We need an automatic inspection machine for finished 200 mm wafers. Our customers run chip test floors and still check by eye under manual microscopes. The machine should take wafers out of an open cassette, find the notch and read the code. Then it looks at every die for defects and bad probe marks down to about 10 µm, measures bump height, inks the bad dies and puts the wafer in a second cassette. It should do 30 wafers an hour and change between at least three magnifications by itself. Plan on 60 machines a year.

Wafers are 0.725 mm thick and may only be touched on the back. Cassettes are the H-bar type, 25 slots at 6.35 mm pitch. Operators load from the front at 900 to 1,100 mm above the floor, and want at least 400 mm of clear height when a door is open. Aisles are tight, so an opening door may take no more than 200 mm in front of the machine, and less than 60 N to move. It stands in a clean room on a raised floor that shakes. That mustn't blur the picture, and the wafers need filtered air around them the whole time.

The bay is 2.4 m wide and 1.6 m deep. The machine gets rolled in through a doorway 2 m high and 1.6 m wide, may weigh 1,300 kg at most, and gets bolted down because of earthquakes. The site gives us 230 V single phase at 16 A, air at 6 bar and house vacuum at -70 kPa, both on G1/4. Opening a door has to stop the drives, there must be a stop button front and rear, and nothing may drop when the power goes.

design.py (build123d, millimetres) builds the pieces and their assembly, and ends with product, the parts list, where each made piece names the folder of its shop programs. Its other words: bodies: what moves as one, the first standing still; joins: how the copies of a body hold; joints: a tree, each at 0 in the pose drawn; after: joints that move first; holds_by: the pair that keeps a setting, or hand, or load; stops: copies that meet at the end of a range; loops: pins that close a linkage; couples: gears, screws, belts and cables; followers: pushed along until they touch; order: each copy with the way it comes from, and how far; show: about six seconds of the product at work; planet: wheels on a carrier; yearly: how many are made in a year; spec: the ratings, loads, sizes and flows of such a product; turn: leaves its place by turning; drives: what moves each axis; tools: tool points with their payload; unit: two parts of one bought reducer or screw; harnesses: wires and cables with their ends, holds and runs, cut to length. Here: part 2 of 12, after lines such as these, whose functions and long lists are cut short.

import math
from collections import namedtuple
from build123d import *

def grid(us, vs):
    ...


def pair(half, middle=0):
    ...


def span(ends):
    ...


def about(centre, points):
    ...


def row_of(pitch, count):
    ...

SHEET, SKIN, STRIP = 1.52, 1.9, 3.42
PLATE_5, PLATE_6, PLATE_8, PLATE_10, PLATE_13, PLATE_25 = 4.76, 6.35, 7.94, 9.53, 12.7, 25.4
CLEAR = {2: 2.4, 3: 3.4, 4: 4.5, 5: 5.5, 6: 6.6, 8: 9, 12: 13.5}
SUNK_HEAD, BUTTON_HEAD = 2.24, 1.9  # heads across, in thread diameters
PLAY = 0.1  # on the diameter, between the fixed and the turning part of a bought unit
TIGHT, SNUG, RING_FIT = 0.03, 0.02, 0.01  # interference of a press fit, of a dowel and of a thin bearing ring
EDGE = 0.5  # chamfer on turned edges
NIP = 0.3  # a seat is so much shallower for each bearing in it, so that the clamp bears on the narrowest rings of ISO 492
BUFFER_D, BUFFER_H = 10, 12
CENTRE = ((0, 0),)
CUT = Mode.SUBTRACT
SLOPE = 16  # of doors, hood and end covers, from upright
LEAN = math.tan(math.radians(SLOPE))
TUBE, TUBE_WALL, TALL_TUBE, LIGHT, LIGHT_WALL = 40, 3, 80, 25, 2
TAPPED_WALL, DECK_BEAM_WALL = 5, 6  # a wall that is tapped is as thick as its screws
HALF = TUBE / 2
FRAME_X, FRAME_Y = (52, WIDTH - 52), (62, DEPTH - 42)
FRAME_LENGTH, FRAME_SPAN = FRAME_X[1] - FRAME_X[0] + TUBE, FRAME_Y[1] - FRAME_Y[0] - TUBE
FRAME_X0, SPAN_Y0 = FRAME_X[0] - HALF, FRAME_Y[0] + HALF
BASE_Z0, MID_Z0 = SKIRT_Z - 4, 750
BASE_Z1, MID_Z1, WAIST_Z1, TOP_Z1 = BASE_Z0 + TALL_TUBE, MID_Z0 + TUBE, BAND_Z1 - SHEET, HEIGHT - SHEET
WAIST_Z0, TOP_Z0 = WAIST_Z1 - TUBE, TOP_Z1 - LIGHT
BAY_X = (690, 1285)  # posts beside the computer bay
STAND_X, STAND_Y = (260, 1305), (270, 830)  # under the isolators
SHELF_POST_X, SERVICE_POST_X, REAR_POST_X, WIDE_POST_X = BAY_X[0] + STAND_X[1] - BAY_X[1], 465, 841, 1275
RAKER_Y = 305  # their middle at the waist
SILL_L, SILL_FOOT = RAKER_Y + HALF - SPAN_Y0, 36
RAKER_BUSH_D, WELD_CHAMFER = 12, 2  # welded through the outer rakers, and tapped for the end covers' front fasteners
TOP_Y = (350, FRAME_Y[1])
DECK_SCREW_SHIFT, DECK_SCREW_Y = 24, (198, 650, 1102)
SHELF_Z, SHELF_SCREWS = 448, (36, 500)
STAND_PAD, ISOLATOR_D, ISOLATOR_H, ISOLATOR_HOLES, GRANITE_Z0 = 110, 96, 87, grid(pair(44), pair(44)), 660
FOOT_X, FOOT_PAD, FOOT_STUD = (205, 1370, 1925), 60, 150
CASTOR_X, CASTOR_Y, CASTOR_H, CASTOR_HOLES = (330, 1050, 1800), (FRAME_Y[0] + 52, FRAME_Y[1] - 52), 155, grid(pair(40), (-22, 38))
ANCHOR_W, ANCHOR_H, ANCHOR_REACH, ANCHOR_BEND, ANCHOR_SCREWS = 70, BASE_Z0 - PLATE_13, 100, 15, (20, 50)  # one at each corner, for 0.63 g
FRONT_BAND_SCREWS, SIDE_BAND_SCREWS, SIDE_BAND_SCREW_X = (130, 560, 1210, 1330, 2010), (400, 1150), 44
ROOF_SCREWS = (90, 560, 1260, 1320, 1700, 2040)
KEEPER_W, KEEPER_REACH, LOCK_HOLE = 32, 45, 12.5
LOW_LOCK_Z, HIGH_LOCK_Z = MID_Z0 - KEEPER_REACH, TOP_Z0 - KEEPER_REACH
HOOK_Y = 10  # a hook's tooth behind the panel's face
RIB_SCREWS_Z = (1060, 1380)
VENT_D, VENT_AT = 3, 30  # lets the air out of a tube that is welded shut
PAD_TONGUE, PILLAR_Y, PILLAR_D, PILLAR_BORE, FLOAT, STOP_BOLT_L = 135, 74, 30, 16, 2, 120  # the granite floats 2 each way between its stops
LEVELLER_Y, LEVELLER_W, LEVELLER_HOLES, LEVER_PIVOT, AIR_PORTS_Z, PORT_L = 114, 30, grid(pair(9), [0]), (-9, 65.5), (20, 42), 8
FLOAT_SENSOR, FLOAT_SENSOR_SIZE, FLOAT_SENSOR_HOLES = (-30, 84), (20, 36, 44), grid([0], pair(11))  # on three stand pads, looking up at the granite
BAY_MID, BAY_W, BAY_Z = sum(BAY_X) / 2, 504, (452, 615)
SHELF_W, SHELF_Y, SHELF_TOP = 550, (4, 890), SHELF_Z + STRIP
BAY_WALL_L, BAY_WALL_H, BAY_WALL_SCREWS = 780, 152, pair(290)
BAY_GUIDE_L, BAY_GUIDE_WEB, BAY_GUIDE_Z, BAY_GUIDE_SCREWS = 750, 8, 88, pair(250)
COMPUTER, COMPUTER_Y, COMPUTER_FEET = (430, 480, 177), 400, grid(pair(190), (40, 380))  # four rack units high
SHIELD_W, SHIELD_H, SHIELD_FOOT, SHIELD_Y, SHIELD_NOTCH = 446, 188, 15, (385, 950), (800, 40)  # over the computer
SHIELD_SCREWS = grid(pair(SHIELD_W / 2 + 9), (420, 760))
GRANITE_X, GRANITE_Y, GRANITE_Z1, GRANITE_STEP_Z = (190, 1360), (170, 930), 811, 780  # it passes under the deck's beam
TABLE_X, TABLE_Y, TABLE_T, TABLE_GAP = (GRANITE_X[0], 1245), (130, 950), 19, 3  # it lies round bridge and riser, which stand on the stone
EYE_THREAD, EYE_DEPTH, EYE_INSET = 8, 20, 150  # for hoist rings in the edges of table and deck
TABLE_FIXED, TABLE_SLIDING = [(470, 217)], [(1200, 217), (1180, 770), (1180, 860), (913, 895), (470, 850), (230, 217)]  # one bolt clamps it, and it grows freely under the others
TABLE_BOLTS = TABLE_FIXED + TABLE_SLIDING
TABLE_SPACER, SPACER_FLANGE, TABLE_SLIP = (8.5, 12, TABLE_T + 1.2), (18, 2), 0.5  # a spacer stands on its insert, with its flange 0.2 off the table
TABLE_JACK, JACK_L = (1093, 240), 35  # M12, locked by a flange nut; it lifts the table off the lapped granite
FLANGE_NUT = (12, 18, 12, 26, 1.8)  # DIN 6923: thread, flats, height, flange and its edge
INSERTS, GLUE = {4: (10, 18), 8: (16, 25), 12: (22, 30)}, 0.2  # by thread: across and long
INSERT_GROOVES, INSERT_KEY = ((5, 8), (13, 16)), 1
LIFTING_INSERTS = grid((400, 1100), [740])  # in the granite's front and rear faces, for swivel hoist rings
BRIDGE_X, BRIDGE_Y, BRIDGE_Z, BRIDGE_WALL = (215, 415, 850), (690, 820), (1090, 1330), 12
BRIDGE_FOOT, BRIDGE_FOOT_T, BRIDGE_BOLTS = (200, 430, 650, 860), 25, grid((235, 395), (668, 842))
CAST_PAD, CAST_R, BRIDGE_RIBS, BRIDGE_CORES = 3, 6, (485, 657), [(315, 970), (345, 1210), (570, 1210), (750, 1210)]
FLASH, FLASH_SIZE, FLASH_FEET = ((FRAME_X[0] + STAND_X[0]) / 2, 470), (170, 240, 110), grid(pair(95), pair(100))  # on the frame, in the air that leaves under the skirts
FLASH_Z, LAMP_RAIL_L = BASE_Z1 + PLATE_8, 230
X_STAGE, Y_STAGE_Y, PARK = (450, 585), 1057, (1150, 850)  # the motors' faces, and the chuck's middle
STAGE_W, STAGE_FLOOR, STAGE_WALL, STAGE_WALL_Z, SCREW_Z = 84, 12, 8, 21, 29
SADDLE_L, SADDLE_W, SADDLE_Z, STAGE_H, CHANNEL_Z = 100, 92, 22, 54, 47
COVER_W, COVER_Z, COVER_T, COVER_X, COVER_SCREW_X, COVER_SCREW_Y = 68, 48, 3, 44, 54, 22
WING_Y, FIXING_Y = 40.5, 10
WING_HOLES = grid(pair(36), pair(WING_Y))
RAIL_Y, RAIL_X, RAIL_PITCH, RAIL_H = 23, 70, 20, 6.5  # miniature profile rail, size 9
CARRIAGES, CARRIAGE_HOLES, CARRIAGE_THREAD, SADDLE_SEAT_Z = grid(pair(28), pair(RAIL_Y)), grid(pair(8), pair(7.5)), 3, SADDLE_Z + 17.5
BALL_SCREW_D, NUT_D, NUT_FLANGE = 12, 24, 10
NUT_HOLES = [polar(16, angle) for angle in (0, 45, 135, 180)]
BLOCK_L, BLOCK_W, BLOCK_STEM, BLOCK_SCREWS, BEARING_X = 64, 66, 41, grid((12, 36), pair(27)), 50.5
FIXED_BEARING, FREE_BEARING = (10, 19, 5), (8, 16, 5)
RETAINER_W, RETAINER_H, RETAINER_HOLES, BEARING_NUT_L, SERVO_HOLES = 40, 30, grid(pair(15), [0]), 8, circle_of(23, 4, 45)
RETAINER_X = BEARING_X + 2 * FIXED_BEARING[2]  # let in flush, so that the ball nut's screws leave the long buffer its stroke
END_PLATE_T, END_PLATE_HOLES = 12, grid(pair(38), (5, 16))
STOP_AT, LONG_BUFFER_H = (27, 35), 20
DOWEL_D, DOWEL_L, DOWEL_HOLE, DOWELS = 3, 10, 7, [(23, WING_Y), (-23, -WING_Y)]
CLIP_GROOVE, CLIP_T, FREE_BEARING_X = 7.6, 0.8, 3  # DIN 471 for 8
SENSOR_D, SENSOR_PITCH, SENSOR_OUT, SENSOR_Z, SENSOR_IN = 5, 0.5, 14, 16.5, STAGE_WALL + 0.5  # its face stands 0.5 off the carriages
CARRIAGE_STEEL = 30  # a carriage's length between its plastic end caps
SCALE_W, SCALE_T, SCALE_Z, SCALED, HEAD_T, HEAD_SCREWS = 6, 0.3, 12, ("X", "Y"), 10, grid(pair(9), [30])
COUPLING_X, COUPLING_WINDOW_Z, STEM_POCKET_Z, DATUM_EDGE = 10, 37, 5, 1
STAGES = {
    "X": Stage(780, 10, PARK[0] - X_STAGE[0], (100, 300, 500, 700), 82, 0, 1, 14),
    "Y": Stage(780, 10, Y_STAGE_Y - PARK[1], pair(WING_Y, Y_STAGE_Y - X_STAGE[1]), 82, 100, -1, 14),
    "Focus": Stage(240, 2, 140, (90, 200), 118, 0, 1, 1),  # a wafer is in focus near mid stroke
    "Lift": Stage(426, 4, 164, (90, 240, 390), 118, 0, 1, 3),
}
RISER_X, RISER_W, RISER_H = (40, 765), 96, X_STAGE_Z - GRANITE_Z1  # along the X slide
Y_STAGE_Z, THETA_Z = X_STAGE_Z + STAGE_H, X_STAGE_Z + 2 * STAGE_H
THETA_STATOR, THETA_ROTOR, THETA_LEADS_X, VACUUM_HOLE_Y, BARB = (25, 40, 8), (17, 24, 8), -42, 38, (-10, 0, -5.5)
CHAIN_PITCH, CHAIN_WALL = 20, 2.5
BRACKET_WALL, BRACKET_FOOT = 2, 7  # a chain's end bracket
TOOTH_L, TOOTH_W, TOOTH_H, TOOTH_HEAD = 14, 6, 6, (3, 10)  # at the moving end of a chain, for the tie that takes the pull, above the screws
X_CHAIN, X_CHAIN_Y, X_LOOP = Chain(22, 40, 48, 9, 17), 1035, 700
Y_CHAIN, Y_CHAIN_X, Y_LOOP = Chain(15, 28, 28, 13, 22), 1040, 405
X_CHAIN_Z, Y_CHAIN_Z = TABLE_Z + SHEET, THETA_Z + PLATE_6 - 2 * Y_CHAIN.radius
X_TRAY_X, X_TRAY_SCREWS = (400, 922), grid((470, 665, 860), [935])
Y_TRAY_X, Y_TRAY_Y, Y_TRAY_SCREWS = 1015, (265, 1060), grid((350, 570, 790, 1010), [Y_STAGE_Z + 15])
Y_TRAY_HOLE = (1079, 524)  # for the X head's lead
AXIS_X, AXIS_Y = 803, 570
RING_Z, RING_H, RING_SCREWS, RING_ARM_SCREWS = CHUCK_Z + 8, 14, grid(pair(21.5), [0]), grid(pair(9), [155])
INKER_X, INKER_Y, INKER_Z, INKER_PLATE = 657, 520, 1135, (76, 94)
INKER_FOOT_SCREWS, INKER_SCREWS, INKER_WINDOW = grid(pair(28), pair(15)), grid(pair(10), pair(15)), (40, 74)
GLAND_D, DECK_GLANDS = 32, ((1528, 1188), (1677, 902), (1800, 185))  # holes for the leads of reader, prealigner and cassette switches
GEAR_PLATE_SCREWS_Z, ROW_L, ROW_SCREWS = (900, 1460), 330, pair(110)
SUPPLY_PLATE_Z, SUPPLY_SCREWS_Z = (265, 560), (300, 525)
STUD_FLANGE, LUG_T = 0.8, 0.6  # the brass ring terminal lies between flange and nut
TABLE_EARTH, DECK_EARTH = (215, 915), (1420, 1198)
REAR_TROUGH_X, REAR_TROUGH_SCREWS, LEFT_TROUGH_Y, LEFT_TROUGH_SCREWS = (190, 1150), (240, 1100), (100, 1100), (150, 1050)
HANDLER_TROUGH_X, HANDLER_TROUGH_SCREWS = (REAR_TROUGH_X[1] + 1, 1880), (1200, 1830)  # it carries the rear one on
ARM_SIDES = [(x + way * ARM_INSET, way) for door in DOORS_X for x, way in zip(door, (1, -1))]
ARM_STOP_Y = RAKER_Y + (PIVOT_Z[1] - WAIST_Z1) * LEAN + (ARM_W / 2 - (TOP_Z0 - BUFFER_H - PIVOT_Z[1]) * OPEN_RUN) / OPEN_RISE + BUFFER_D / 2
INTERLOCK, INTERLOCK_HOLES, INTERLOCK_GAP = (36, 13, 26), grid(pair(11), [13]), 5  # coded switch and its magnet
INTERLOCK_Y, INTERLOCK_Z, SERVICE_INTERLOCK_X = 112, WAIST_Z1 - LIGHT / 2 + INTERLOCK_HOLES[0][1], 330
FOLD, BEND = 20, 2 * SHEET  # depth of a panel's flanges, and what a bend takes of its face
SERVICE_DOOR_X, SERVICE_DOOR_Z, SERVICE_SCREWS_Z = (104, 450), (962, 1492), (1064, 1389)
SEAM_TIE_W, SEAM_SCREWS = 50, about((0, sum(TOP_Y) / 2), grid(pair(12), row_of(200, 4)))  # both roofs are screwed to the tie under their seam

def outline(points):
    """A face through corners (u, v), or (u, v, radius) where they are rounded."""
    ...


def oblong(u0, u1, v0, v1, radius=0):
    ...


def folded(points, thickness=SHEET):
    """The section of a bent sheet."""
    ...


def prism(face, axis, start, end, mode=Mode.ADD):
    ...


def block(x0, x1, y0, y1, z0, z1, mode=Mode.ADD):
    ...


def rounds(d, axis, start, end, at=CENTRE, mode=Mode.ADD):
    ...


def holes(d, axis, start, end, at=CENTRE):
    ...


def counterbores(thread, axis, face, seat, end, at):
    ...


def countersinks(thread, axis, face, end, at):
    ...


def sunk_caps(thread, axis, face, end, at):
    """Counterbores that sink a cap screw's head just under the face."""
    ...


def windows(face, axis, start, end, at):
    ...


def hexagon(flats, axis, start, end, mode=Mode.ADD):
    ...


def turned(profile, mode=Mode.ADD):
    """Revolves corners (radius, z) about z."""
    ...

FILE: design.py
def make_button_screw(d, length):
    rim = BUTTON_HEAD * d / 2
    with BuildPart() as screw:
        turned([(0, -length), (0.4 * d, -length), (d / 2, 0.1 * d - length), (d / 2, 0), (rim, 0), (rim, 0.08 * d), (0.9 * rim, 0.22 * d), (0.42 * rim, 0.55 * d), (0, 0.55 * d)])
        hexagon(0.625 * d, "z", 0.22 * d, 0.55 * d, CUT)
    return screw.part


def make_sunk_screw(d, length):
    rim = SUNK_HEAD * d / 2
    with BuildPart() as screw:
        turned([(0, -length), (0.4 * d, -length), (d / 2, 0.1 * d - length), (d / 2, d / 2 - rim), (rim, 0), (0, 0)])
        hexagon(0.625 * d, "z", -0.44 * d, 0, CUT)
    return screw.part


def make_set_screw(d, length):
    with BuildPart() as screw:
        turned([(0, -length), (d / 3, -length), (d / 2, d / 6 - length), (d / 2, 0), (0, 0)])
        hexagon(d / 2, "z", -length / 2, 0, CUT)
    return screw.part


def make_nut(d, flats, height):
    with BuildPart() as nut:
        hexagon(flats, "z", 0, height)
        holes(d, "z", 0, height)
    return nut.part


def make_flange_nut():
    d, flats, height, flange, edge = FLANGE_NUT
    with BuildPart() as nut:
        hexagon(flats, "z", 0, height)
        turned([(0, 0), (flange / 2, 0), (flange / 2, edge), (d / 2, 2.5 * edge), (0, 2.5 * edge)])
        holes(d, "z", 0, height)
    return nut.part


def make_sleeve(bore, outside, length):
    with BuildPart() as sleeve:
        rounds(outside, "z", 0, length)
        holes(bore, "z", 0, length)
    return sleeve.part


def make_bush(bore, outside, length, depth=None):
    """A turned sleeve with broken edges; with a depth, its hole is blind and enters at z = 0."""
    rim = outside / 2
    with BuildPart() as bush:
        turned([(0, 0), (rim - EDGE, 0), (rim, EDGE), (rim, length - EDGE), (rim - EDGE, length), (0, length)])
        holes(bore, "z", 0, depth or length)
    return bush.part


def make_weld_stud(d, length, flange):
    with BuildPart() as stud:
        rounds(flange, "z", 0, STUD_FLANGE)
        rounds(d, "z", 0, length)
    return stud.part


def make_buffer(height):
    with BuildPart() as buffer:
        rounds(BUFFER_D, "z", 0, height)
        rounds(4, "z", -6, 0)
    return buffer.part


def make_dowel():
    radius = DOWEL_D / 2
    with BuildPart() as dowel:
        turned([(0, 0), (radius - 0.15, 0), (radius, 0.5), (radius, DOWEL_L - 0.5), (radius - 0.15, DOWEL_L), (0, DOWEL_L)])
    return dowel.part


def make_circlip():
    lugs = [polar(5.4, angle) for angle in pair(22)]
    with BuildPart() as clip:
        rounds(10.6, "z", 0, CLIP_T)
        rounds(3, "z", 0, CLIP_T, lugs)
        holes(CLIP_GROOVE, "z", 0, CLIP_T)
        holes(1.2, "z", 0, CLIP_T, lugs)
        block(0, 8, *pair(0.6), 0, CLIP_T, CUT)
    return clip.part


def make_o_ring(bore, cord):
    with BuildPart() as ring:
        Torus((bore + cord) / 2, cord / 2)
    return ring.part


def make_barb_elbow(barb, bore):
    """Screws upward into a port at z = 0."""
    tip, _, level = BARB
    with BuildPart() as elbow:
        block(*pair(4), *pair(4), -8, 0)
        rounds(5, "z", 0, 3.5)
        rounds(barb, "x", tip, 0, [(0, level)])
        holes(bore, "x", tip, 0, [(0, level)])
        holes(2.4, "z", level - 1.2, 3.5)
    return elbow.part


def make_lens(d, rim, bulge):
    """Its flat side lies on z = 0, and it bulges downward."""
    with BuildPart() as lens:
        with BuildSketch(Plane.XZ):
            with BuildLine():
                Polyline((0, -rim - bulge), (0, 0), (d / 2, 0), (d / 2, -rim))
                TangentArc((0, -rim - bulge), (d / 2, -rim), tangent=(1, 0))
            make_face()
        revolve(axis=Axis.Z)
    return lens.part


def make_inner_ring(bore, outside, width):
    return make_sleeve(bore, bore + 0.32 * (outside - bore), width)


def make_outer_ring(bore, outside, width):
    return make_sleeve(bore + 0.32 * (outside - bore) + PLAY, outside, width)


# ---- Frame ----
def raker_y(z):
    return RAKER_Y + (z - WAIST_Z1) * LEAN


def tube(axis, length, wide=TUBE, high=TUBE, wall=TUBE_WALL):
    """Box section from the origin along an axis."""
    prism(oblong(*pair(wide / 2), *pair(high / 2), 1.5 * wall), axis, 0, length)
    prism(oblong(*pair(wide / 2 - wall), *pair(high / 2 - wall), 0.5 * wall), axis, 0, length, CUT)


def make_tube(axis, length, wide=TUBE, high=TUBE, wall=TUBE_WALL, vented=True):
    with BuildPart() as member:
        tube(axis, length, wide, high, wall)
        if vented:
            holes(VENT_D, "y" if axis == "z" else "z", -high, 0, [(VENT_AT, 0) if axis == "x" else (0, VENT_AT)])
    return member.part


def make_partition_sill():
    """Square bar, tapped on both sides for a door switch."""
    with BuildPart() as sill:
        block(*pair(LIGHT / 2), 0, SILL_L, *pair(LIGHT / 2))
        for side in pair(LIGHT / 2):
            holes(4, "x", side, side - math.copysign(10, side), [(INTERLOCK_Y - SPAN_Y0 + x, 0) for x, _ in INTERLOCK_HOLES])
    return sill.part


def make_hood_sill():
    """Ties the second raker to the waist rail. It is flat, since the Y chain's loop passes under it."""
    with BuildPart() as sill:
        prism(folded([(SILL_L, 0), (0, 0, 9), (0, -SILL_FOOT)], PLATE_6), "x", *pair(LIGHT / 2))
    return sill.part


def make_base_rail():
    with BuildPart() as rail:
        tube("x", FRAME_LENGTH, high=TALL_TUBE)
        holes(18, "z", -TALL_TUBE / 2, 0, [(x - FRAME_X0, 0) for x in FOOT_X])
    return rail.part


def make_front_waist_rail():
    with BuildPart() as rail:
        tube("x", FRAME_LENGTH, wall=TAPPED_WALL)
        holes(5, "z", 0, HALF, [(x - FRAME_X0, 0) for x in FRONT_BAND_SCREWS])
    return rail.part


def make_side_waist_rail():
    with BuildPart() as rail:
        tube("y", FRAME_SPAN, wall=TAPPED_WALL)
        holes(5, "z", 0, HALF, grid(pair(FRAME_X[0] - SIDE_BAND_SCREW_X), [y - SPAN_Y0 for y in SIDE_BAND_SCREWS]))
    return rail.part


def make_rear_mid_rail():
    with BuildPart() as rail:
        tube("x", FRAME_LENGTH, wall=TAPPED_WALL)
        holes(5, "y", -HALF, 0, [(x - FRAME_X0, 0) for x in REAR_TROUGH_SCREWS + HANDLER_TROUGH_SCREWS])
    return rail.part


def make_side_mid_rail():
    with BuildPart() as rail:
        tube("y", FRAME_SPAN, wall=TAPPED_WALL)
        holes(5, "x", 0, HALF, [(y - SPAN_Y0, 0) for y in LEFT_TROUGH_SCREWS])
    return rail.part


def make_rear_post():
    with BuildPart() as post:
        tube("z", MID_Z0 - BASE_Z1, wall=TAPPED_WALL)
        holes(5, "y", -HALF, 0, [(0, z - BASE_Z1) for z in SUPPLY_SCREWS_Z])
    return post.part


def make_upper_post():
    with BuildPart() as post:
        tube("z", TOP_Z0 - MID_Z1, wall=TAPPED_WALL)
        holes(5, "y", 0, HALF, [(0, z - MID_Z1) for z in SERVICE_SCREWS_Z])
        holes(5, "x", -HALF, HALF, [(0, z - MID_Z1) for z in GEAR_PLATE_SCREWS_Z])
    return post.part


def make_top_rail(front):
    with BuildPart() as rail:
        tube("x", FRAME_LENGTH, LIGHT, LIGHT)
        holes(3, "z", 0, LIGHT, [(x - FRAME_X0, 0) for x in ROOF_SCREWS])
        if front:
            holes(4, "z", -LIGHT, 0, [(x + way * PLATE_8 / 2 - FRAME_X0, ARM_STOP_Y - TOP_Y[0]) for x, way in ARM_SIDES])
    return rail.part


def make_seam_tie():
    with BuildPart() as tie:
        tube("y", span(TOP_Y) - LIGHT, SEAM_TIE_W, LIGHT)
        holes(3, "z", 0, LIGHT, about((0, -TOP_Y[0] - LIGHT / 2), SEAM_SCREWS))
    return tie.part


def make_raker():
    """Sloping post, mitred at both ends; tapped through both walls for the hood's rib, and drilled for a bush."""
    rise = TOP_Z0 - WAIST_Z1
    with BuildPart() as raker:
        with Locations(Rot(-SLOPE, 0, 0) * Pos(0, 0, -LIGHT)):
            add(make_tube("z", rise + 4 * LIGHT, LIGHT, LIGHT, vented=False))
        block(-LIGHT, LIGHT, -LIGHT, rise, 0, rise, Mode.INTERSECT)
        for d, levels in ((5, RIB_SCREWS_Z), (RAKER_BUSH_D, [HIGH_LOCK_Z])):
            holes(d, "x", -LIGHT, LIGHT, [(raker_y(z) - RAKER_Y, z - WAIST_Z1) for z in levels])
    return raker.part


def make_raker_bush():
    """Its chamfers take the welds, which are dressed flush with the tube."""
    rim = (RAKER_BUSH_D - PLAY) / 2
    with BuildPart() as bush:
        turned([(0, 0), (rim - WELD_CHAMFER, 0), (rim, WELD_CHAMFER), (rim, LIGHT - WELD_CHAMFER), (rim - WELD_CHAMFER, LIGHT), (0, LIGHT)])
        holes(5, "z", 0, LIGHT)
    return bush.part


def make_deck_beam():
    with BuildPart() as beam:
        tube("y", FRAME_SPAN, wide=TALL_TUBE, wall=DECK_BEAM_WALL)
        holes(6, "z", 0, HALF, grid(pair(DECK_SCREW_SHIFT), [y - SPAN_Y0 for y in DECK_SCREW_Y]))
    return beam.part


def make_shelf_rail():
    with BuildPart() as rail:
        tube("x", BAY_X[1] - BAY_X[0] - TUBE, wall=TAPPED_WALL)
        holes(5, "z", 0, HALF, grid(SHELF_SCREWS, [0]))
    return rail.part


def make_stand_pad():
    """Carries an isolator, and on its tongue the granite's stop and a levelling valve."""
    half, tongue = STAND_PAD / 2, PILLAR_D
    side = [(half, -half, 6), (half, half, 6), (tongue, PAD_TONGUE, 6)]
    with BuildPart() as pad:
        prism(outline(side + [(-x, y, radius) for x, y, radius in side[::-1]]), "z", 0, PLATE_13)
        holes(6, "z", 0, PLATE_13, ISOLATOR_HOLES)
        holes(PILLAR_BORE, "z", 0, PLATE_13, [(0, PILLAR_Y)])
        holes(CLEAR[4], "z", 0, PLATE_13, about((0, LEVELLER_Y), LEVELLER_HOLES) + about(FLOAT_SENSOR, FLOAT_SENSOR_HOLES))
    return pad.part


def make_foot_pad():
    with BuildPart() as pad:
        prism(oblong(*pair(FOOT_PAD / 2), *pair(HALF), 4), "z", -PLATE_13, 0)
        holes(16, "z", -PLATE_13, 0)
    return pad.part


def make_anchor_pad():
    with BuildPart() as pad:
        prism(oblong(0, sum(ANCHOR_SCREWS), *pair(HALF), 4), "z", -PLATE_13, 0)
        holes(8, "z", -PLATE_13, 0, grid(ANCHOR_SCREWS, [0]))
    return pad.part


def make_lamp_rail():
    """Lies across the two left base ties, and is tapped for the flash lamp's feet."""
    with BuildPart() as rail:
        prism(oblong(*pair(LAMP_RAIL_L / 2), *pair(HALF), 4), "z", 0, PLATE_8)
        holes(5, "z", 0, PLATE_8, [(x, 0) for x, _ in FLASH_FEET[::2]])
    return rail.part


def make_castor_pad():
    with BuildPart() as pad:
        prism(oblong(*pair(55), -66, 55, 6), "z", -PLATE_13, 0)
        holes(8, "z", -PLATE_13, 0, CASTOR_HOLES)
    return pad.part


def make_keeper():
    """Tab under a rail, tapped for a panel's captive screw."""
    with BuildPart() as keeper:
        prism(outline([(-KEEPER_W / 2, -12, 5), (KEEPER_W / 2, -12, 5), (KEEPER_W / 2, KEEPER_REACH), (-KEEPER_W / 2, KEEPER_REACH)]), "y", 0, PLATE_5)
        holes(5, "y", 0, PLATE_5)
    return keeper.part


def make_hook():
    """Welded under a rail; a panel's lower flange sits on it, with the tooth in a slot."""
    with BuildPart() as hook:
        prism(outline([(4, -16, 3), (52, -16, 3), (52, -4), (18, -4), (18, 0), (HOOK_Y + 2.5, 0), (HOOK_Y + 2, 7, 1), (HOOK_Y - 2, 7, 1), (HOOK_Y - 2.5, 0), (4, 0)]), "x", *pair(PLATE_5 / 2))
    return hook.part


def make_levelling_foot():
    with BuildPart() as foot:
        turned([(0, 0), (40, 0), (40, 5), (14, 24), (8, 26), (8, 35 + FOOT_STUD), (0, 35 + FOOT_STUD)])
        hexagon(24, "z", 26, 35)
    return foot.part


def make_castor():
    """Hangs clear of the floor while the machine stands on its feet."""
    axle = (38, 62.5 - CASTOR_H)
    with BuildPart() as castor:
        prism(oblong(*pair(50), *pair(42.5), 8), "z", -3, 0)
        holes(CLEAR[8], "z", -3, 0, grid(pair(40), pair(30)))
        rounds(64, "z", -17, -3)
        for side in (-1, 1):
            prism(outline([(-20, -17), (22, axle[1] - 14, 12), (58, axle[1] - 14, 12), (20, -17)]), "y", side * 18, side * 21)
        rounds(125, "y", *pair(17.5), [axle])
        rounds(18, "y", *pair(23), [axle])
    return castor.part


def make_anchor_bracket():
    """Channel that ties a corner of the frame to an M12 floor anchor; it is shimmed to the floor once the feet are levelled."""
    with BuildPart() as bracket:
        prism(folded([(0, 0), (ANCHOR_REACH, 0, ANCHOR_BEND), (ANCHOR_REACH, ANCHOR_H, ANCHOR_BEND), (0, ANCHOR_H)], PLATE_10), "y", *pair(ANCHOR_W / 2))
        holes(10, "z", ANCHOR_H - PLATE_10, ANCHOR_H, grid(ANCHOR_SCREWS, [0]))
        holes(CLEAR[12], "z", 0, PLATE_10, [(sum(ANCHOR_SCREWS) / 2, 0)])
    return bracket.part


# ---- Computer bay ----
def shelf_screws():
    return [(x + HALF + along, y) for x, y in ((BAY_X[0], FRAME_Y[0]), (SHELF_POST_X, STAND_Y[1])) for along in SHELF_SCREWS]


def bay_wall_screws():
    return about((BAY_MID, SHELF_Y[0] + BAY_WALL_L / 2), grid(pair(BAY_W / 2 + 12), BAY_WALL_SCREWS))


def make_shelf():
    with BuildPart() as shelf:
        prism(folded([(SHELF_Y[1], -FOLD), (SHELF_Y[1], 0), (SHELF_Y[0], 0), (SHELF_Y[0], -FOLD)], STRIP), "x", *pair(SHELF_W / 2, BAY_MID))
        holes(CLEAR[5], "z", -STRIP, 0, shelf_screws() + about((BAY_MID, COMPUTER_Y), COMPUTER_FEET))
        holes(3, "z", -STRIP, 0, bay_wall_screws() + about((BAY_MID, 0), SHIELD_SCREWS))
    return shelf.part


def make_bay_wall():
    with BuildPart() as wall:
        prism(folded([(0, BAY_WALL_H), (0, 0), (FOLD, 0)]), "y", *pair(BAY_WALL_L / 2))
        holes(CLEAR[3], "z", 0, SHEET, grid([12], BAY_WALL_SCREWS))
        holes(CLEAR[4], "x", 0, SHEET, grid(BAY_GUIDE_SCREWS, [BAY_GUIDE_Z]))
    return wall.part

def make_bay_guide():
    with BuildPart() as guide:
        block(-PLATE_13, 0, *pair(BAY_GUIDE_L / 2), *pair(18))
        block(-PLATE_13, -BAY_GUIDE_WEB, *pair(BAY_GUIDE_L / 2), *pair(11), CUT)
        holes(4, "x", -BAY_GUIDE_WEB, 0, grid(BAY_GUIDE_SCREWS, [0]))
    return guide.part


def make_heat_shield():
    """Bright, with air on both sides: it keeps the computer's warmth off the granite, and leads its exhaust out behind the stone."""
    side = [(SHIELD_W / 2 + SHIELD_FOOT, SHEET), (SHIELD_W / 2, SHEET), (SHIELD_W / 2, SHIELD_H)]
    with BuildPart() as shield:
        prism(folded(side + [(-x, z) for x, z in side[::-1]]), "y", *SHIELD_Y)
        block(*pair(SHIELD_W), SHIELD_NOTCH[0], SHIELD_Y[1], 0, SHIELD_NOTCH[1], CUT)
        holes(CLEAR[3], "z", 0, SHEET, SHIELD_SCREWS)
    return shield.part


def make_computer():
    wide, deep, high = COMPUTER
    with BuildPart() as computer:
        block(*pair(wide / 2), 0, deep, 0, high)
        windows(oblong(*pair(90), *pair(3)), "y", 0, 3, [(-100, 30 + 13 * k) for k in range(10)])  # air inlet
        windows(oblong(*pair(74), *pair(20)), "y", 0, 2, [(115, 45 + 44 * k) for k in range(3)])  # drive bays
        holes(5, "z", 0, 14, COMPUTER_FEET)
    return computer.part


# ---- Granite, table and bridge: x and y as in the machine ----
def air_ports(axis, face, mouth, at):
    """Push-in collars for 6 mm tube."""
    rounds(11, axis, face, mouth, at)
    holes(6, axis, face, mouth, at)


def make_isolator():
    with BuildPart() as isolator:
        prism(oblong(*pair(52), *pair(52), 6), "z", 0, 5)
        turned([(0, 5), (ISOLATOR_D / 2, 5), (ISOLATOR_D / 2, ISOLATOR_H - 10, 8), (32, ISOLATOR_H - 10), (32, ISOLATOR_H), (0, ISOLATOR_H)])
        holes(CLEAR[6], "z", 0, 5, ISOLATOR_HOLES)
        air_ports("x", ISOLATOR_D / 2 - 1, ISOLATOR_D / 2 + PORT_L, [(0, AIR_PORTS_Z[1])])
    return isolator.part


def make_levelling_valve():
    """Fills its isolator while the lever is pressed down, and vents it while the lever is up."""
    half = LEVELLER_W / 2
    with BuildPart() as valve:
        prism(oblong(-half, half, -half, half, 3), "z", 0, 58)
        block(*pair(7), -13, -5, 58, 70)
        block(*pair(4), -13, -5, 60, 70, CUT)
        holes(3, "x", *pair(7), [LEVER_PIVOT])
        rounds(5, "z", 58, 63, [(0, 5)])  # spool
        air_ports("x", half, half + PORT_L, grid([0], AIR_PORTS_Z))
        air_ports("y", half, half + PORT_L, [(0, AIR_PORTS_Z[1])])  # a second outlet, plugged where it is not used
        holes(4, "z", 0, 10, LEVELLER_HOLES)
    return valve.part


def make_valve_lever():
    """Its screw bears under the granite, and sets the floating height."""
    with BuildPart() as lever:
        block(*pair(4), -12, 56, 63, 68)
        rounds(3, "x", *pair(7), [LEVER_PIVOT])
        rounds(4, "z", 52, ISOLATOR_H, [(0, 50)])
        rounds(12, "z", ISOLATOR_H - 4, ISOLATOR_H, [(0, 50)])
    return lever.part


def make_float_sensor():
    """Measures the granite's height. The robot enters the chuck only while all three read within 0.5 of the floating level."""
    wide, deep, high = FLOAT_SENSOR_SIZE
    with BuildPart() as sensor:
        prism(oblong(*pair(wide / 2), *pair(deep / 2), 2), "z", 0, high)
        prism(oblong(*pair(6), *pair(14), 2), "z", high - 1, high, CUT)  # window
        holes(4, "z", 0, 10, FLOAT_SENSOR_HOLES)
    return sensor.part


def make_stop_bolt():
    """Limits the granite's rise and sway; screwed home, it draws the granite down on the pillar for transport."""
    with BuildPart() as bolt:
        turned([(0, -STOP_BOLT_L), (5, -STOP_BOLT_L), (6, 1 - STOP_BOLT_L), (6, 0), (13, 0), (13, 1.8), (8, 3.6), (0, 3.6)])
        hexagon(16, "z", 0, 11.5)
    return bolt.part


def stop_bolts():
    return [(x, y + way * PILLAR_Y) for x in STAND_X for y, way in zip(STAND_Y, (1, -1))]


def insert_holes(thread, axis, face, way, at):
    across_it, length = INSERTS[thread]
    holes(across_it + GLUE, axis, face, face + way * (length + 1), at)


def make_granite():
    height = GRANITE_Z1 - GRANITE_Z0
    with BuildPart() as granite:
        block(*GRANITE_X, *GRANITE_Y, 0, height)
        block(TABLE_X[1], GRANITE_X[1], *GRANITE_Y, GRANITE_STEP_Z - GRANITE_Z0, height, CUT)
        insert_holes(8, "z", height, -1, TABLE_BOLTS + BRIDGE_BOLTS)
        insert_holes(12, "z", 0, 1, stop_bolts())
        for face, way in zip(GRANITE_Y, (1, -1)):
            insert_holes(12, "y", face, way, about((0, -GRANITE_Z0), LIFTING_INSERTS))
    return granite.part


def make_granite_insert(thread):
    """Two grooves key it in the epoxy."""
    across_it, length = INSERTS[thread]
    with BuildPart() as insert:
        add(make_bush(thread, across_it, length))
        for low, high in INSERT_GROOVES:
            turned([(across_it / 2 - INSERT_KEY, low), (across_it, low), (across_it, high), (across_it / 2 - INSERT_KEY, high)], CUT)
    return insert.part


def eye_holes(axis, edges, ends, thickness):
    for edge, way in zip(edges, (1, -1)):
        holes(EYE_THREAD, axis, edge, edge + way * EYE_DEPTH, grid((ends[0] + EYE_INSET, ends[1] - EYE_INSET), [thickness / 2]))


def make_table():
    (left, right), (front, rear) = TABLE_X, TABLE_Y
    foot_x, foot_y = BRIDGE_FOOT[1] + TABLE_GAP, (BRIDGE_FOOT[2] - TABLE_GAP, BRIDGE_FOOT[3] + TABLE_GAP)
    corners = [(left, front), (right, front), (right, rear), (left, rear), (left, foot_y[1]), (foot_x, foot_y[1]), (foot_x, foot_y[0]), (left, foot_y[0])]
    with BuildPart() as table:
        prism(outline([(x, y, 8) for x, y in corners]), "z", 0, TABLE_T)
        windows(oblong(RISER_X[0] - TABLE_GAP, RISER_X[1] + TABLE_GAP, *pair(RISER_W / 2 + TABLE_GAP), 6.5), "z", 0, TABLE_T, [X_STAGE])
        holes(CLEAR[8], "z", 0, TABLE_T, TABLE_FIXED)
        holes(TABLE_SPACER[1] + 2 * TABLE_SLIP, "z", 0, TABLE_T, TABLE_SLIDING)
        holes(4, "z", TABLE_T - 12, TABLE_T, X_TRAY_SCREWS)
        holes(5, "z", TABLE_T - 14, TABLE_T, [TABLE_EARTH])
        holes(FLANGE_NUT[0], "z", 0, TABLE_T, [TABLE_JACK])
        eye_holes("y", TABLE_Y, TABLE_X, TABLE_T)
    return table.part


def make_table_spacer():
    (bore, stem, length), (flange, thick) = TABLE_SPACER, SPACER_FLANGE
    with BuildPart() as spacer:
        turned([(bore / 2, 0), (stem / 2, 0), (stem / 2, length), (flange / 2, length), (flange / 2, length + thick - EDGE), (flange / 2 - EDGE, length + thick), (bore / 2, length + thick)])
    return spacer.part


def bridge_side(inset, bottom):
    left, leg, tip = BRIDGE_X[0] + inset, BRIDGE_X[1] - inset, BRIDGE_X[2] - inset
    under, top = BRIDGE_Z[0] + CAST_PAD + inset, BRIDGE_Z[1] - inset
    return outline([(left, bottom, inset), (leg, bottom, inset), (leg, under, 60 + inset), (tip, under, 10), (tip, top, 10), (left, top, 100 - inset)])


def make_bridge_casting(stock=0):
    """Hollow, ribbed cantilever, z as in the machine, with stock on its pads. The sand leaves through the rear wall, where slings go in."""
    front, rear, foot, (under, top) = BRIDGE_Y[0] + CAST_PAD, BRIDGE_Y[1], GRANITE_Z1 + BRIDGE_FOOT_T, BRIDGE_Z
    with BuildPart() as casting:
        prism(bridge_side(0, GRANITE_Z1), "y", front, rear)
        fillet([edge for side in casting.faces().filter_by(Axis.Y) for edge in side.edges() if edge.center().Z > foot], CAST_R)
        prism(oblong(*BRIDGE_FOOT, 15), "z", GRANITE_Z1 - stock, foot - CAST_PAD)
        fillet(casting.faces().filter_by(Axis.Z).sort_by(Axis.Z)[1].inner_wires()[0].edges(), CAST_R)
        rounds(24, "z", GRANITE_Z1, foot + stock, BRIDGE_BOLTS)
        prism(oblong(*pair(STAGE_W / 2 - 2, AXIS_X), under + 14, top - 10, CAST_R), "y", BRIDGE_Y[0] - stock, front)
        prism(oblong(*pair(42, INKER_X), *pair(29, INKER_Z), CAST_R), "y", BRIDGE_Y[0] - stock, front)
        prism(oblong(*pair(22, AXIS_X), front + 8, front + 48, CAST_R), "z", under - stock, under + CAST_PAD)
        prism(bridge_side(BRIDGE_WALL, foot - CAST_PAD), "y", front + BRIDGE_WALL, rear - BRIDGE_WALL, CUT)
        for x in BRIDGE_RIBS:
            block(*pair(5, x), front + CAST_R, rear - CAST_R, under + 2 * CAST_PAD, top - CAST_PAD)
            prism(oblong(*pair(28, (front + rear) / 2), *pair(70, (under + top) / 2), 28), "x", *pair(5, x), CUT)
        holes(100, "y", rear - BRIDGE_WALL, rear, BRIDGE_CORES)
    return casting.part


def make_bridge():
    front, through = BRIDGE_Y[0], CAST_PAD + BRIDGE_WALL
    with BuildPart() as bridge:
        add(make_bridge_casting())
        holes(CLEAR[8], "z", GRANITE_Z1, GRANITE_Z1 + BRIDGE_FOOT_T, BRIDGE_BOLTS)
        holes(4, "y", front, front + through, [(AXIS_X + y, BRIDGE_Z[1] - x) for x, y in fixings("Focus")])
        holes(5, "y", front, front + through, about((INKER_X, INKER_Z), INKER_FOOT_SCREWS))
        holes(4, "z", BRIDGE_Z[0], BRIDGE_Z[0] + through, about((AXIS_X, AXIS_Y), RING_ARM_SCREWS))
    return bridge.part


def make_flash_lamp():
    wide, deep, high = FLASH_SIZE
    with BuildPart() as lamp:
        block(*pair(wide / 2), *pair(deep / 2), 0, high)
        block(*pair(wide / 2 + 20), *pair(deep / 2), 0, 2)
        holes(CLEAR[5], "z", 0, 2, FLASH_FEET)
        rounds(30, "z", high, high + 20)  # socket for the light guide
    return lamp.part


# ---- Ball screw slides ----
def fixings(stage):
    return grid(STAGES[stage].fixings, pair(FIXING_Y))


def on_screw(points=CENTRE):
    return about((0, SCREW_Z), points)


def rail_holes(stage):
    return range(RAIL_X + 15, STAGES[stage].length - 10, RAIL_PITCH)


def rail_screws(stage):
    return grid(rail_holes(stage), pair(RAIL_Y))


def cover_holes(stage):
    return grid((COVER_SCREW_X, STAGES[stage].length + END_PLATE_T / 2), pair(COVER_SCREW_Y))


def saddle_screws():
    return [point for carriage in CARRIAGES for point in about(carriage, CARRIAGE_HOLES)]


def dowels(turn, centre=(0, 0)):
    """A saddle's dowels, in a piece whose axes stand a quarter turn this way or that from the slide's."""
    return about(centre, [(-turn * y, turn * x) for x, y in DOWELS])


def sensor_places(stage):
    """A carriage's steel covers each sensor's whole face from the start of the overrun until the saddle meets its buffer."""
    inset = SADDLE_L / 2 - CARRIAGES[-1][0] - CARRIAGE_STEEL / 2 + SENSOR_D / 2 + STAGES[stage].overrun
    return [(x, SENSOR_Z) for x in (BLOCK_L + LONG_BUFFER_H + inset, STAGES[stage].length - STAGES[stage].stop_post - BUFFER_H - inset)]


def stem_pocket():
    return [(x, y, 5) for x, y in ((-10, -BLOCK_STEM / 2 - 0.5), (BLOCK_L + 5, -BLOCK_STEM / 2 - 0.5), (BLOCK_L + 5, BLOCK_STEM / 2 + 0.5), (-10, BLOCK_STEM / 2 + 0.5))]


def datum_edge(end):
    """The ledge against which one rail is set."""
    return [(BLOCK_L + 2, STAGE_W / 2 - STAGE_WALL), (RAIL_X + 30, RAIL_Y + 4.5), (end, RAIL_Y + 4.5)]


def make_stage_base(stage):
    length, side, inside = STAGES[stage].length, STAGES[stage].side, STAGE_W / 2 - STAGE_WALL
    with BuildPart() as base:
        block(0, length, *pair(STAGE_W / 2), 0, STAGE_WALL_Z)
        block(0, length, *pair(inside), STAGE_FLOOR, STAGE_WALL_Z, CUT)
        prism(outline([*datum_edge(length), (length, inside)]), "z", STAGE_FLOOR, STAGE_FLOOR + DATUM_EDGE)
        prism(outline(stem_pocket()), "z", STEM_POCKET_Z, STAGE_FLOOR, CUT)
        holes(SENSOR_D, "y", side * inside, side * STAGE_W / 2, sensor_places(stage))
        holes(3, "z", 0, STAGE_FLOOR, rail_screws(stage))
        holes(4, "z", 0, STAGE_FLOOR, BLOCK_SCREWS)
        sunk_caps(4, "z", STAGE_FLOOR, 0, fixings(stage))
        holes(3, "x", length - 11, length, END_PLATE_HOLES)
        if stage == "Y":
            holes(4, "y", -STAGE_W / 2, STAGE_WALL - STAGE_W / 2, [(Y_STAGE_Y - y, z - Y_STAGE_Z) for y, z in Y_TRAY_SCREWS])
            holes(DOWEL_D + SNUG, "z", 0, DOWEL_HOLE, dowels(1, (Y_STAGE_Y - X_STAGE[1], 0)))
    return base.part


def make_stage_cover(stage):
    """Ribbed strip that passes through the saddle's channel."""
    end = STAGES[stage].length + END_PLATE_T
    with BuildPart() as cover:
        block(COVER_X, end, *pair(COVER_W / 2), 0, COVER_T)
        windows(oblong(*pair(1), COVER_T - 0.5, COVER_T), "x", COVER_X, end, [(4 * k, 0) for k in range(-4, 5)])
        holes(CLEAR[3], "z", 0, COVER_T, cover_holes(stage))
    return cover.part


def rail_section(play=0):
    side = [(4.5 + play, 0), (4.5 + play, 3.7), (3.7 + play, 4.5), (4.5 + play, 5.3), (4.5 + play, RAIL_H + play)]
    return outline(side + [(-y, z) for y, z in side[::-1]])


def make_rail(stage):
    with BuildPart() as rail:
        prism(rail_section(), "x", RAIL_X, STAGES[stage].length - 5)
        for d, floor in ((3.5, 0), (6, 3)):
            holes(d, "z", floor, RAIL_H, grid(rail_holes(stage), [0]))
    return rail.part


def make_rail_carriage():
    height = SADDLE_Z - STAGE_FLOOR
    with BuildPart() as carriage:
        block(*pair(20), *pair(10), 2, height)
        prism(rail_section(PLAY / 2), "x", *pair(20), CUT)
        holes(3, "z", height - CARRIAGE_THREAD, height, CARRIAGE_HOLES)
    return carriage.part


def make_saddle():
    end = -SADDLE_L / 2
    with BuildPart() as saddle:
        block(end, -end, *pair(SADDLE_W / 2), SADDLE_Z, STAGE_H)
        block(end, -end, *pair(COVER_W / 2 + 1), CHANNEL_Z, STAGE_H, CUT)
        holes(BALL_SCREW_D + 4, "x", end, -end, on_screw())
        holes(NUT_D + 1, "x", end, end + 22, on_screw())
        holes(4, "x", end, end + 9, on_screw(NUT_HOLES))
        counterbores(3, "z", CHANNEL_Z, SADDLE_SEAT_Z, SADDLE_Z, saddle_screws())
        holes(4, "z", STAGE_H - 12, STAGE_H, WING_HOLES + grid(pair(FIXING_Y), pair(WING_Y)))
        holes(DOWEL_D - SNUG, "z", STAGE_H - DOWEL_HOLE, STAGE_H, DOWELS)
        block(end, -end, *pair(5), SADDLE_Z, SADDLE_Z + 2, CUT)
        for side in pair(SADDLE_W / 2):
            holes(3, "y", side, side - math.copysign(10, side), HEAD_SCREWS)
    return saddle.part


def make_motor_block():
    """Carries the motor and the fixed bearings; the coupling is reached from above."""
    top = COVER_Z + COVER_T
    with BuildPart() as mount:
        block(0, BLOCK_L, *pair(BLOCK_W / 2), STAGE_FLOOR, top)
        block(0, BLOCK_L, *pair(BLOCK_STEM / 2), 6, STAGE_FLOOR)
        block(COVER_X - 0.5, BLOCK_L, *pair(BLOCK_W / 2), COVER_Z, top, CUT)
        holes(30, "x", 0, BEARING_X - 4, on_screw())
        holes(17, "x", 0, BLOCK_L, on_screw())
        holes(FIXED_BEARING[1], "x", BEARING_X, BLOCK_L, on_screw())
        prism(oblong(COUPLING_X + 1, COUPLING_X + 29, *pair(11), 4), "z", COUPLING_WINDOW_Z, top, CUT)
        holes(4, "x", 0, 10, on_screw(SERVO_HOLES))
        prism(oblong(*pair(RETAINER_W / 2 + 1), *pair(RETAINER_H / 2 + 1, SCREW_Z), 5), "x", RETAINER_X - 2 * NIP, BLOCK_L, CUT)
        holes(3, "x", RETAINER_X - 9, BLOCK_L, on_screw(RETAINER_HOLES))
        holes(4, "x", BLOCK_L - 8, BLOCK_L, [STOP_AT])
        counterbores(4, "z", top, STAGE_FLOOR + 27, STAGE_FLOOR, BLOCK_SCREWS)
        holes(3, "z", COVER_Z - 8, COVER_Z, grid([COVER_SCREW_X], pair(COVER_SCREW_Y)))
    return mount.part


def make_bearing_retainer():
    """Bears on the outer rings alone; its screws are set to 0.7 N m with thread locker."""
    with BuildPart() as retainer:
        prism(oblong(*pair(RETAINER_W / 2), *pair(RETAINER_H / 2), 3), "x", 0, STRIP)
        holes(17, "x", 0, STRIP)
        countersinks(3, "x", STRIP, 0, RETAINER_HOLES)
    return retainer.part


def make_bearing_nut():
    with BuildPart() as nut:
        hexagon(13, "z", 0.5, BEARING_NUT_L)
        rounds(12.5, "z", 0, 0.5)
        holes(10, "z", 0, BEARING_NUT_L)
    return nut.part


def make_end_plate():
    with BuildPart() as plate:
        block(0, END_PLATE_T, *pair(STAGE_W / 2), 0, COVER_Z)
        holes(FREE_BEARING[1], "x", 0, 10, on_screw())  # the outer ring floats in it
        holes(14, "x", 0, END_PLATE_T, on_screw())
        sunk_caps(3, "x", END_PLATE_T, 0, END_PLATE_HOLES)
        holes(4, "x", 0, END_PLATE_T, [STOP_AT])
        holes(3, "z", COVER_Z - 8, COVER_Z, grid([END_PLATE_T / 2], pair(COVER_SCREW_Y)))
    return plate.part


def make_ball_screw(stage):
    length = STAGES[stage].length
    groove = [length + FREE_BEARING_X + FREE_BEARING[2] + x for x in (0, CLIP_T + 0.1)]
    with BuildPart() as screw:
        rounds(FREE_BEARING[0], "x", COUPLING_X + 19, length + 10)
        rounds(FIXED_BEARING[0], "x", BEARING_X - BEARING_NUT_L, RETAINER_X)
        rounds(BALL_SCREW_D, "x", RETAINER_X, length - 1)
        rounds(10, "x", length - 1, length + FREE_BEARING_X)
        holes(BALL_SCREW_D, "x", *groove)
        rounds(CLIP_GROOVE, "x", *groove)
    return screw.part


def make_ball_nut():
    with BuildPart() as nut:
        rounds(40, "x", -NUT_FLANGE, 0)
        block(-NUT_FLANGE, 0, *pair(20), *pair(15), Mode.INTERSECT)
        rounds(NUT_D, "x", 0, 20)
        rounds(7, "y", -22, -18, [(-NUT_FLANGE / 2, 0)])  # grease nipple
        rounds(4, "y", -27, -22, [(-NUT_FLANGE / 2, 0)])
        holes(BALL_SCREW_D + PLAY, "x", -NUT_FLANGE, 20)
        holes(CLEAR[4], "x", -NUT_FLANGE, 0, NUT_HOLES)
    return nut.part


def make_servo_case(stage):
    length = STAGES[stage].motor_length
    with BuildPart() as case:
        prism(oblong(*pair(20), *pair(20), 3), "x", -length, 0)
        rounds(30 - PLAY / 2, "x", 0, 2.5)
        windows(oblong(*pair(4.2), *pair(4.2)), "x", -length, -5, SERVO_HOLES)
        holes(CLEAR[4], "x", -5, 0, SERVO_HOLES)
        holes(8 + PLAY, "x", -20, 2.5)
        block(6 - length, 36 - length, *pair(9), 20, 28)  # power and encoder sockets
    return case.part


def make_servo_shaft():
    with BuildPart() as shaft:
        rounds(8, "x", PLAY - 20, 25)
    return shaft.part


def make_stop_post():
    length = STAGES["Y"].stop_post
    with BuildPart() as post:
        hexagon(8, "z", 0, length)
        rounds(4, "z", -8, 0)
        holes(4, "z", length - 10, length)
    return post.part


def make_limit_sensor():
    """Its lock nut lies on z = 0."""
    with BuildPart() as sensor:
        rounds(SENSOR_D, "z", -SENSOR_IN, SENSOR_OUT)
        hexagon(7, "z", 0, 2.5)
    return sensor.part


def make_scale():
    with BuildPart() as tape:
        block(RAIL_X, STAGES["X"].length - 20, *pair(SCALE_T / 2), *pair(SCALE_W / 2, SCALE_Z))
    return tape.part


def make_read_head():
    """Hangs on the saddle's side, y = 0, and reaches under it to the scale."""
    with BuildPart() as head:
        prism(outline([(HEAD_T, 5, 1), (HEAD_T, 36, 1), (0, 36), (0, 20), (-3, 20), (-3, 5)]), "x", *pair(18))
        holes(CLEAR[3], "y", 0, HEAD_T, HEAD_SCREWS)
    return head.part


# ---- Wafer stage ----
def make_riser():
    """Granite, lapped on both faces and bonded to the granite block below."""
    with BuildPart() as riser:
        block(*RISER_X, *pair(RISER_W / 2), 0, RISER_H)
        insert_holes(4, "z", RISER_H, -1, fixings("X"))
    return riser.part


def chain_loop(chain, high):
    """The side of a chain whose loop lies to -x."""
    middle, inner, outer = chain.high / 2 + chain.radius, chain.radius - high / 2, chain.radius + high / 2
    lower, upper = chain.lower * CHAIN_PITCH, chain.upper * CHAIN_PITCH
    return outline([(lower, middle - outer), (lower, middle - inner), (-inner, middle - inner, inner), (-inner, middle + inner, inner), (upper, middle + inner),
                    (upper, middle + outer), (-outer, middle + outer, outer), (-outer, middle - outer, outer)])


def chain_holes(links):
    return grid([(links - 0.5) * CHAIN_PITCH], pair(5))


def on_y_chain(points):
    return [(Y_CHAIN_X + v, Y_LOOP + u) for u, v in points]


def bracket_holes(chain, links):
    return grid([(links - 0.5) * CHAIN_PITCH], pair(chain.wide / 2 + BRACKET_WALL + BRACKET_FOOT / 2))


def make_chain_bracket(chain):
    """The last link of a run is pinned between its cheeks, and the lines are tied to its bridge."""
    half, wall = (chain.wide + PLAY) / 2, chain.wide / 2 + BRACKET_WALL
    with BuildPart() as bracket:
        block(0, CHAIN_PITCH, *pair(wall + BRACKET_FOOT), 0, CHAIN_WALL)
        block(0, CHAIN_PITCH, *pair(wall), 0, chain.high + BRACKET_WALL)
        block(0, CHAIN_PITCH, -half, half, 0, chain.high + PLAY, CUT)
        holes(CLEAR[3], "z", 0, CHAIN_WALL, bracket_holes(chain, 1))
        if chain is Y_CHAIN:
            tie_tooth(CHAIN_PITCH, chain.high + PLAY, chain.high + BRACKET_WALL)
    return bracket.part


def tie_tooth(x, z0, z1):
    block(x, x + TOOTH_L, *pair(TOOTH_W / 2), z0, z1)
    block(x + TOOTH_L - TOOTH_HEAD[0], x + TOOTH_L, *pair(TOOTH_HEAD[1] / 2), z0, z1)


def make_drag_chain(chain, screwed):
    """The last link of one run is screwed through its floor; the other run ends in the bracket."""
    top, inside, bent = chain.high + 2 * chain.radius, pair(chain.wide / 2 - 4), math.ceil(math.pi * chain.radius / CHAIN_PITCH)
    with BuildPart() as links:
        prism(chain_loop(chain, chain.high), "y", *pair(chain.wide / 2))
        prism(chain_loop(chain, chain.high - 2 * CHAIN_WALL), "y", *inside, CUT)
        with Locations(*[Pos(0, 0, top / 2) * Rot(0, turn, 0) * Pos(-chain.radius, 0, 0) for turn in row_of(180 / bent, bent - 1)]):
            Box(chain.high + 1, span(inside), 4, mode=CUT)
        for run, count, floor in (("lower", chain.lower, 0), ("upper", chain.upper, top - chain.high)):
            windows(oblong(*pair(2), *inside), "z", floor, floor + chain.high, [(k * CHAIN_PITCH, 0) for k in range(count)])
            if run == screwed:
                block((count - 1) * CHAIN_PITCH, count * CHAIN_PITCH, *inside, floor + CHAIN_WALL, floor + chain.high, CUT)
                holes(CLEAR[3], "z", floor, floor + CHAIN_WALL, chain_holes(count))
            if run == screwed == "upper":
                tie_tooth(count * CHAIN_PITCH, floor, floor + TOOTH_H)
    return links.part


def make_x_chain_tray():
    rear = X_CHAIN_Y + X_CHAIN.wide / 2 + BRACKET_WALL + BRACKET_FOOT + 5
    with BuildPart() as trough:
        prism(folded([(TABLE_Y[1] - 30, 0), (rear, 0), (rear, FOLD)]), "x", *X_TRAY_X)
        holes(CLEAR[4], "z", 0, SHEET, X_TRAY_SCREWS)
        holes(3, "z", 0, SHEET, about((X_LOOP, X_CHAIN_Y), bracket_holes(X_CHAIN, X_CHAIN.lower)))  # for the chain's fixed end
    return trough.part


def make_y_chain_tray():
    """Hangs on the Y slide's left side; z from its upper face."""
    side, (front, rear) = PARK[0] - STAGE_W / 2, Y_TRAY_Y
    with BuildPart() as trough:
        prism(folded([(Y_TRAY_X, -STRIP), (side, -STRIP), (side, 16)], STRIP), "y", front, rear)
        prism(outline([(side - 50, front), (side, front), (side, front + 70), (side - 12, front + 70), (side - 12, front + 38)]), "z", -STRIP, 16, CUT)
        holes(CLEAR[4], "x", side - STRIP, side, about((0, -Y_CHAIN_Z), Y_TRAY_SCREWS))
        windows(oblong(*pair(6), -4.2, 10, 2), "x", side - STRIP, side, [(Y_STAGE_Y - x, Y_STAGE_Z + z - Y_CHAIN_Z) for x, z in sensor_places("Y")])
        holes(3, "z", -STRIP, 0, on_y_chain(chain_holes(Y_CHAIN.lower)) + about((X_LOOP, X_CHAIN_Y), chain_holes(X_CHAIN.upper)))
        holes(GLAND_D, "z", -STRIP, 0, [Y_TRAY_HOLE])
    return trough.part


def make_chain_post():
    height = X_CHAIN_Z + 2 * X_CHAIN.radius - Y_CHAIN_Z
    with BuildPart() as post:
        block(0, CHAIN_PITCH, *pair(X_CHAIN.wide / 2), 0, height)
        holes(CLEAR[3], "z", 0, height, chain_holes(1))
    return post.part
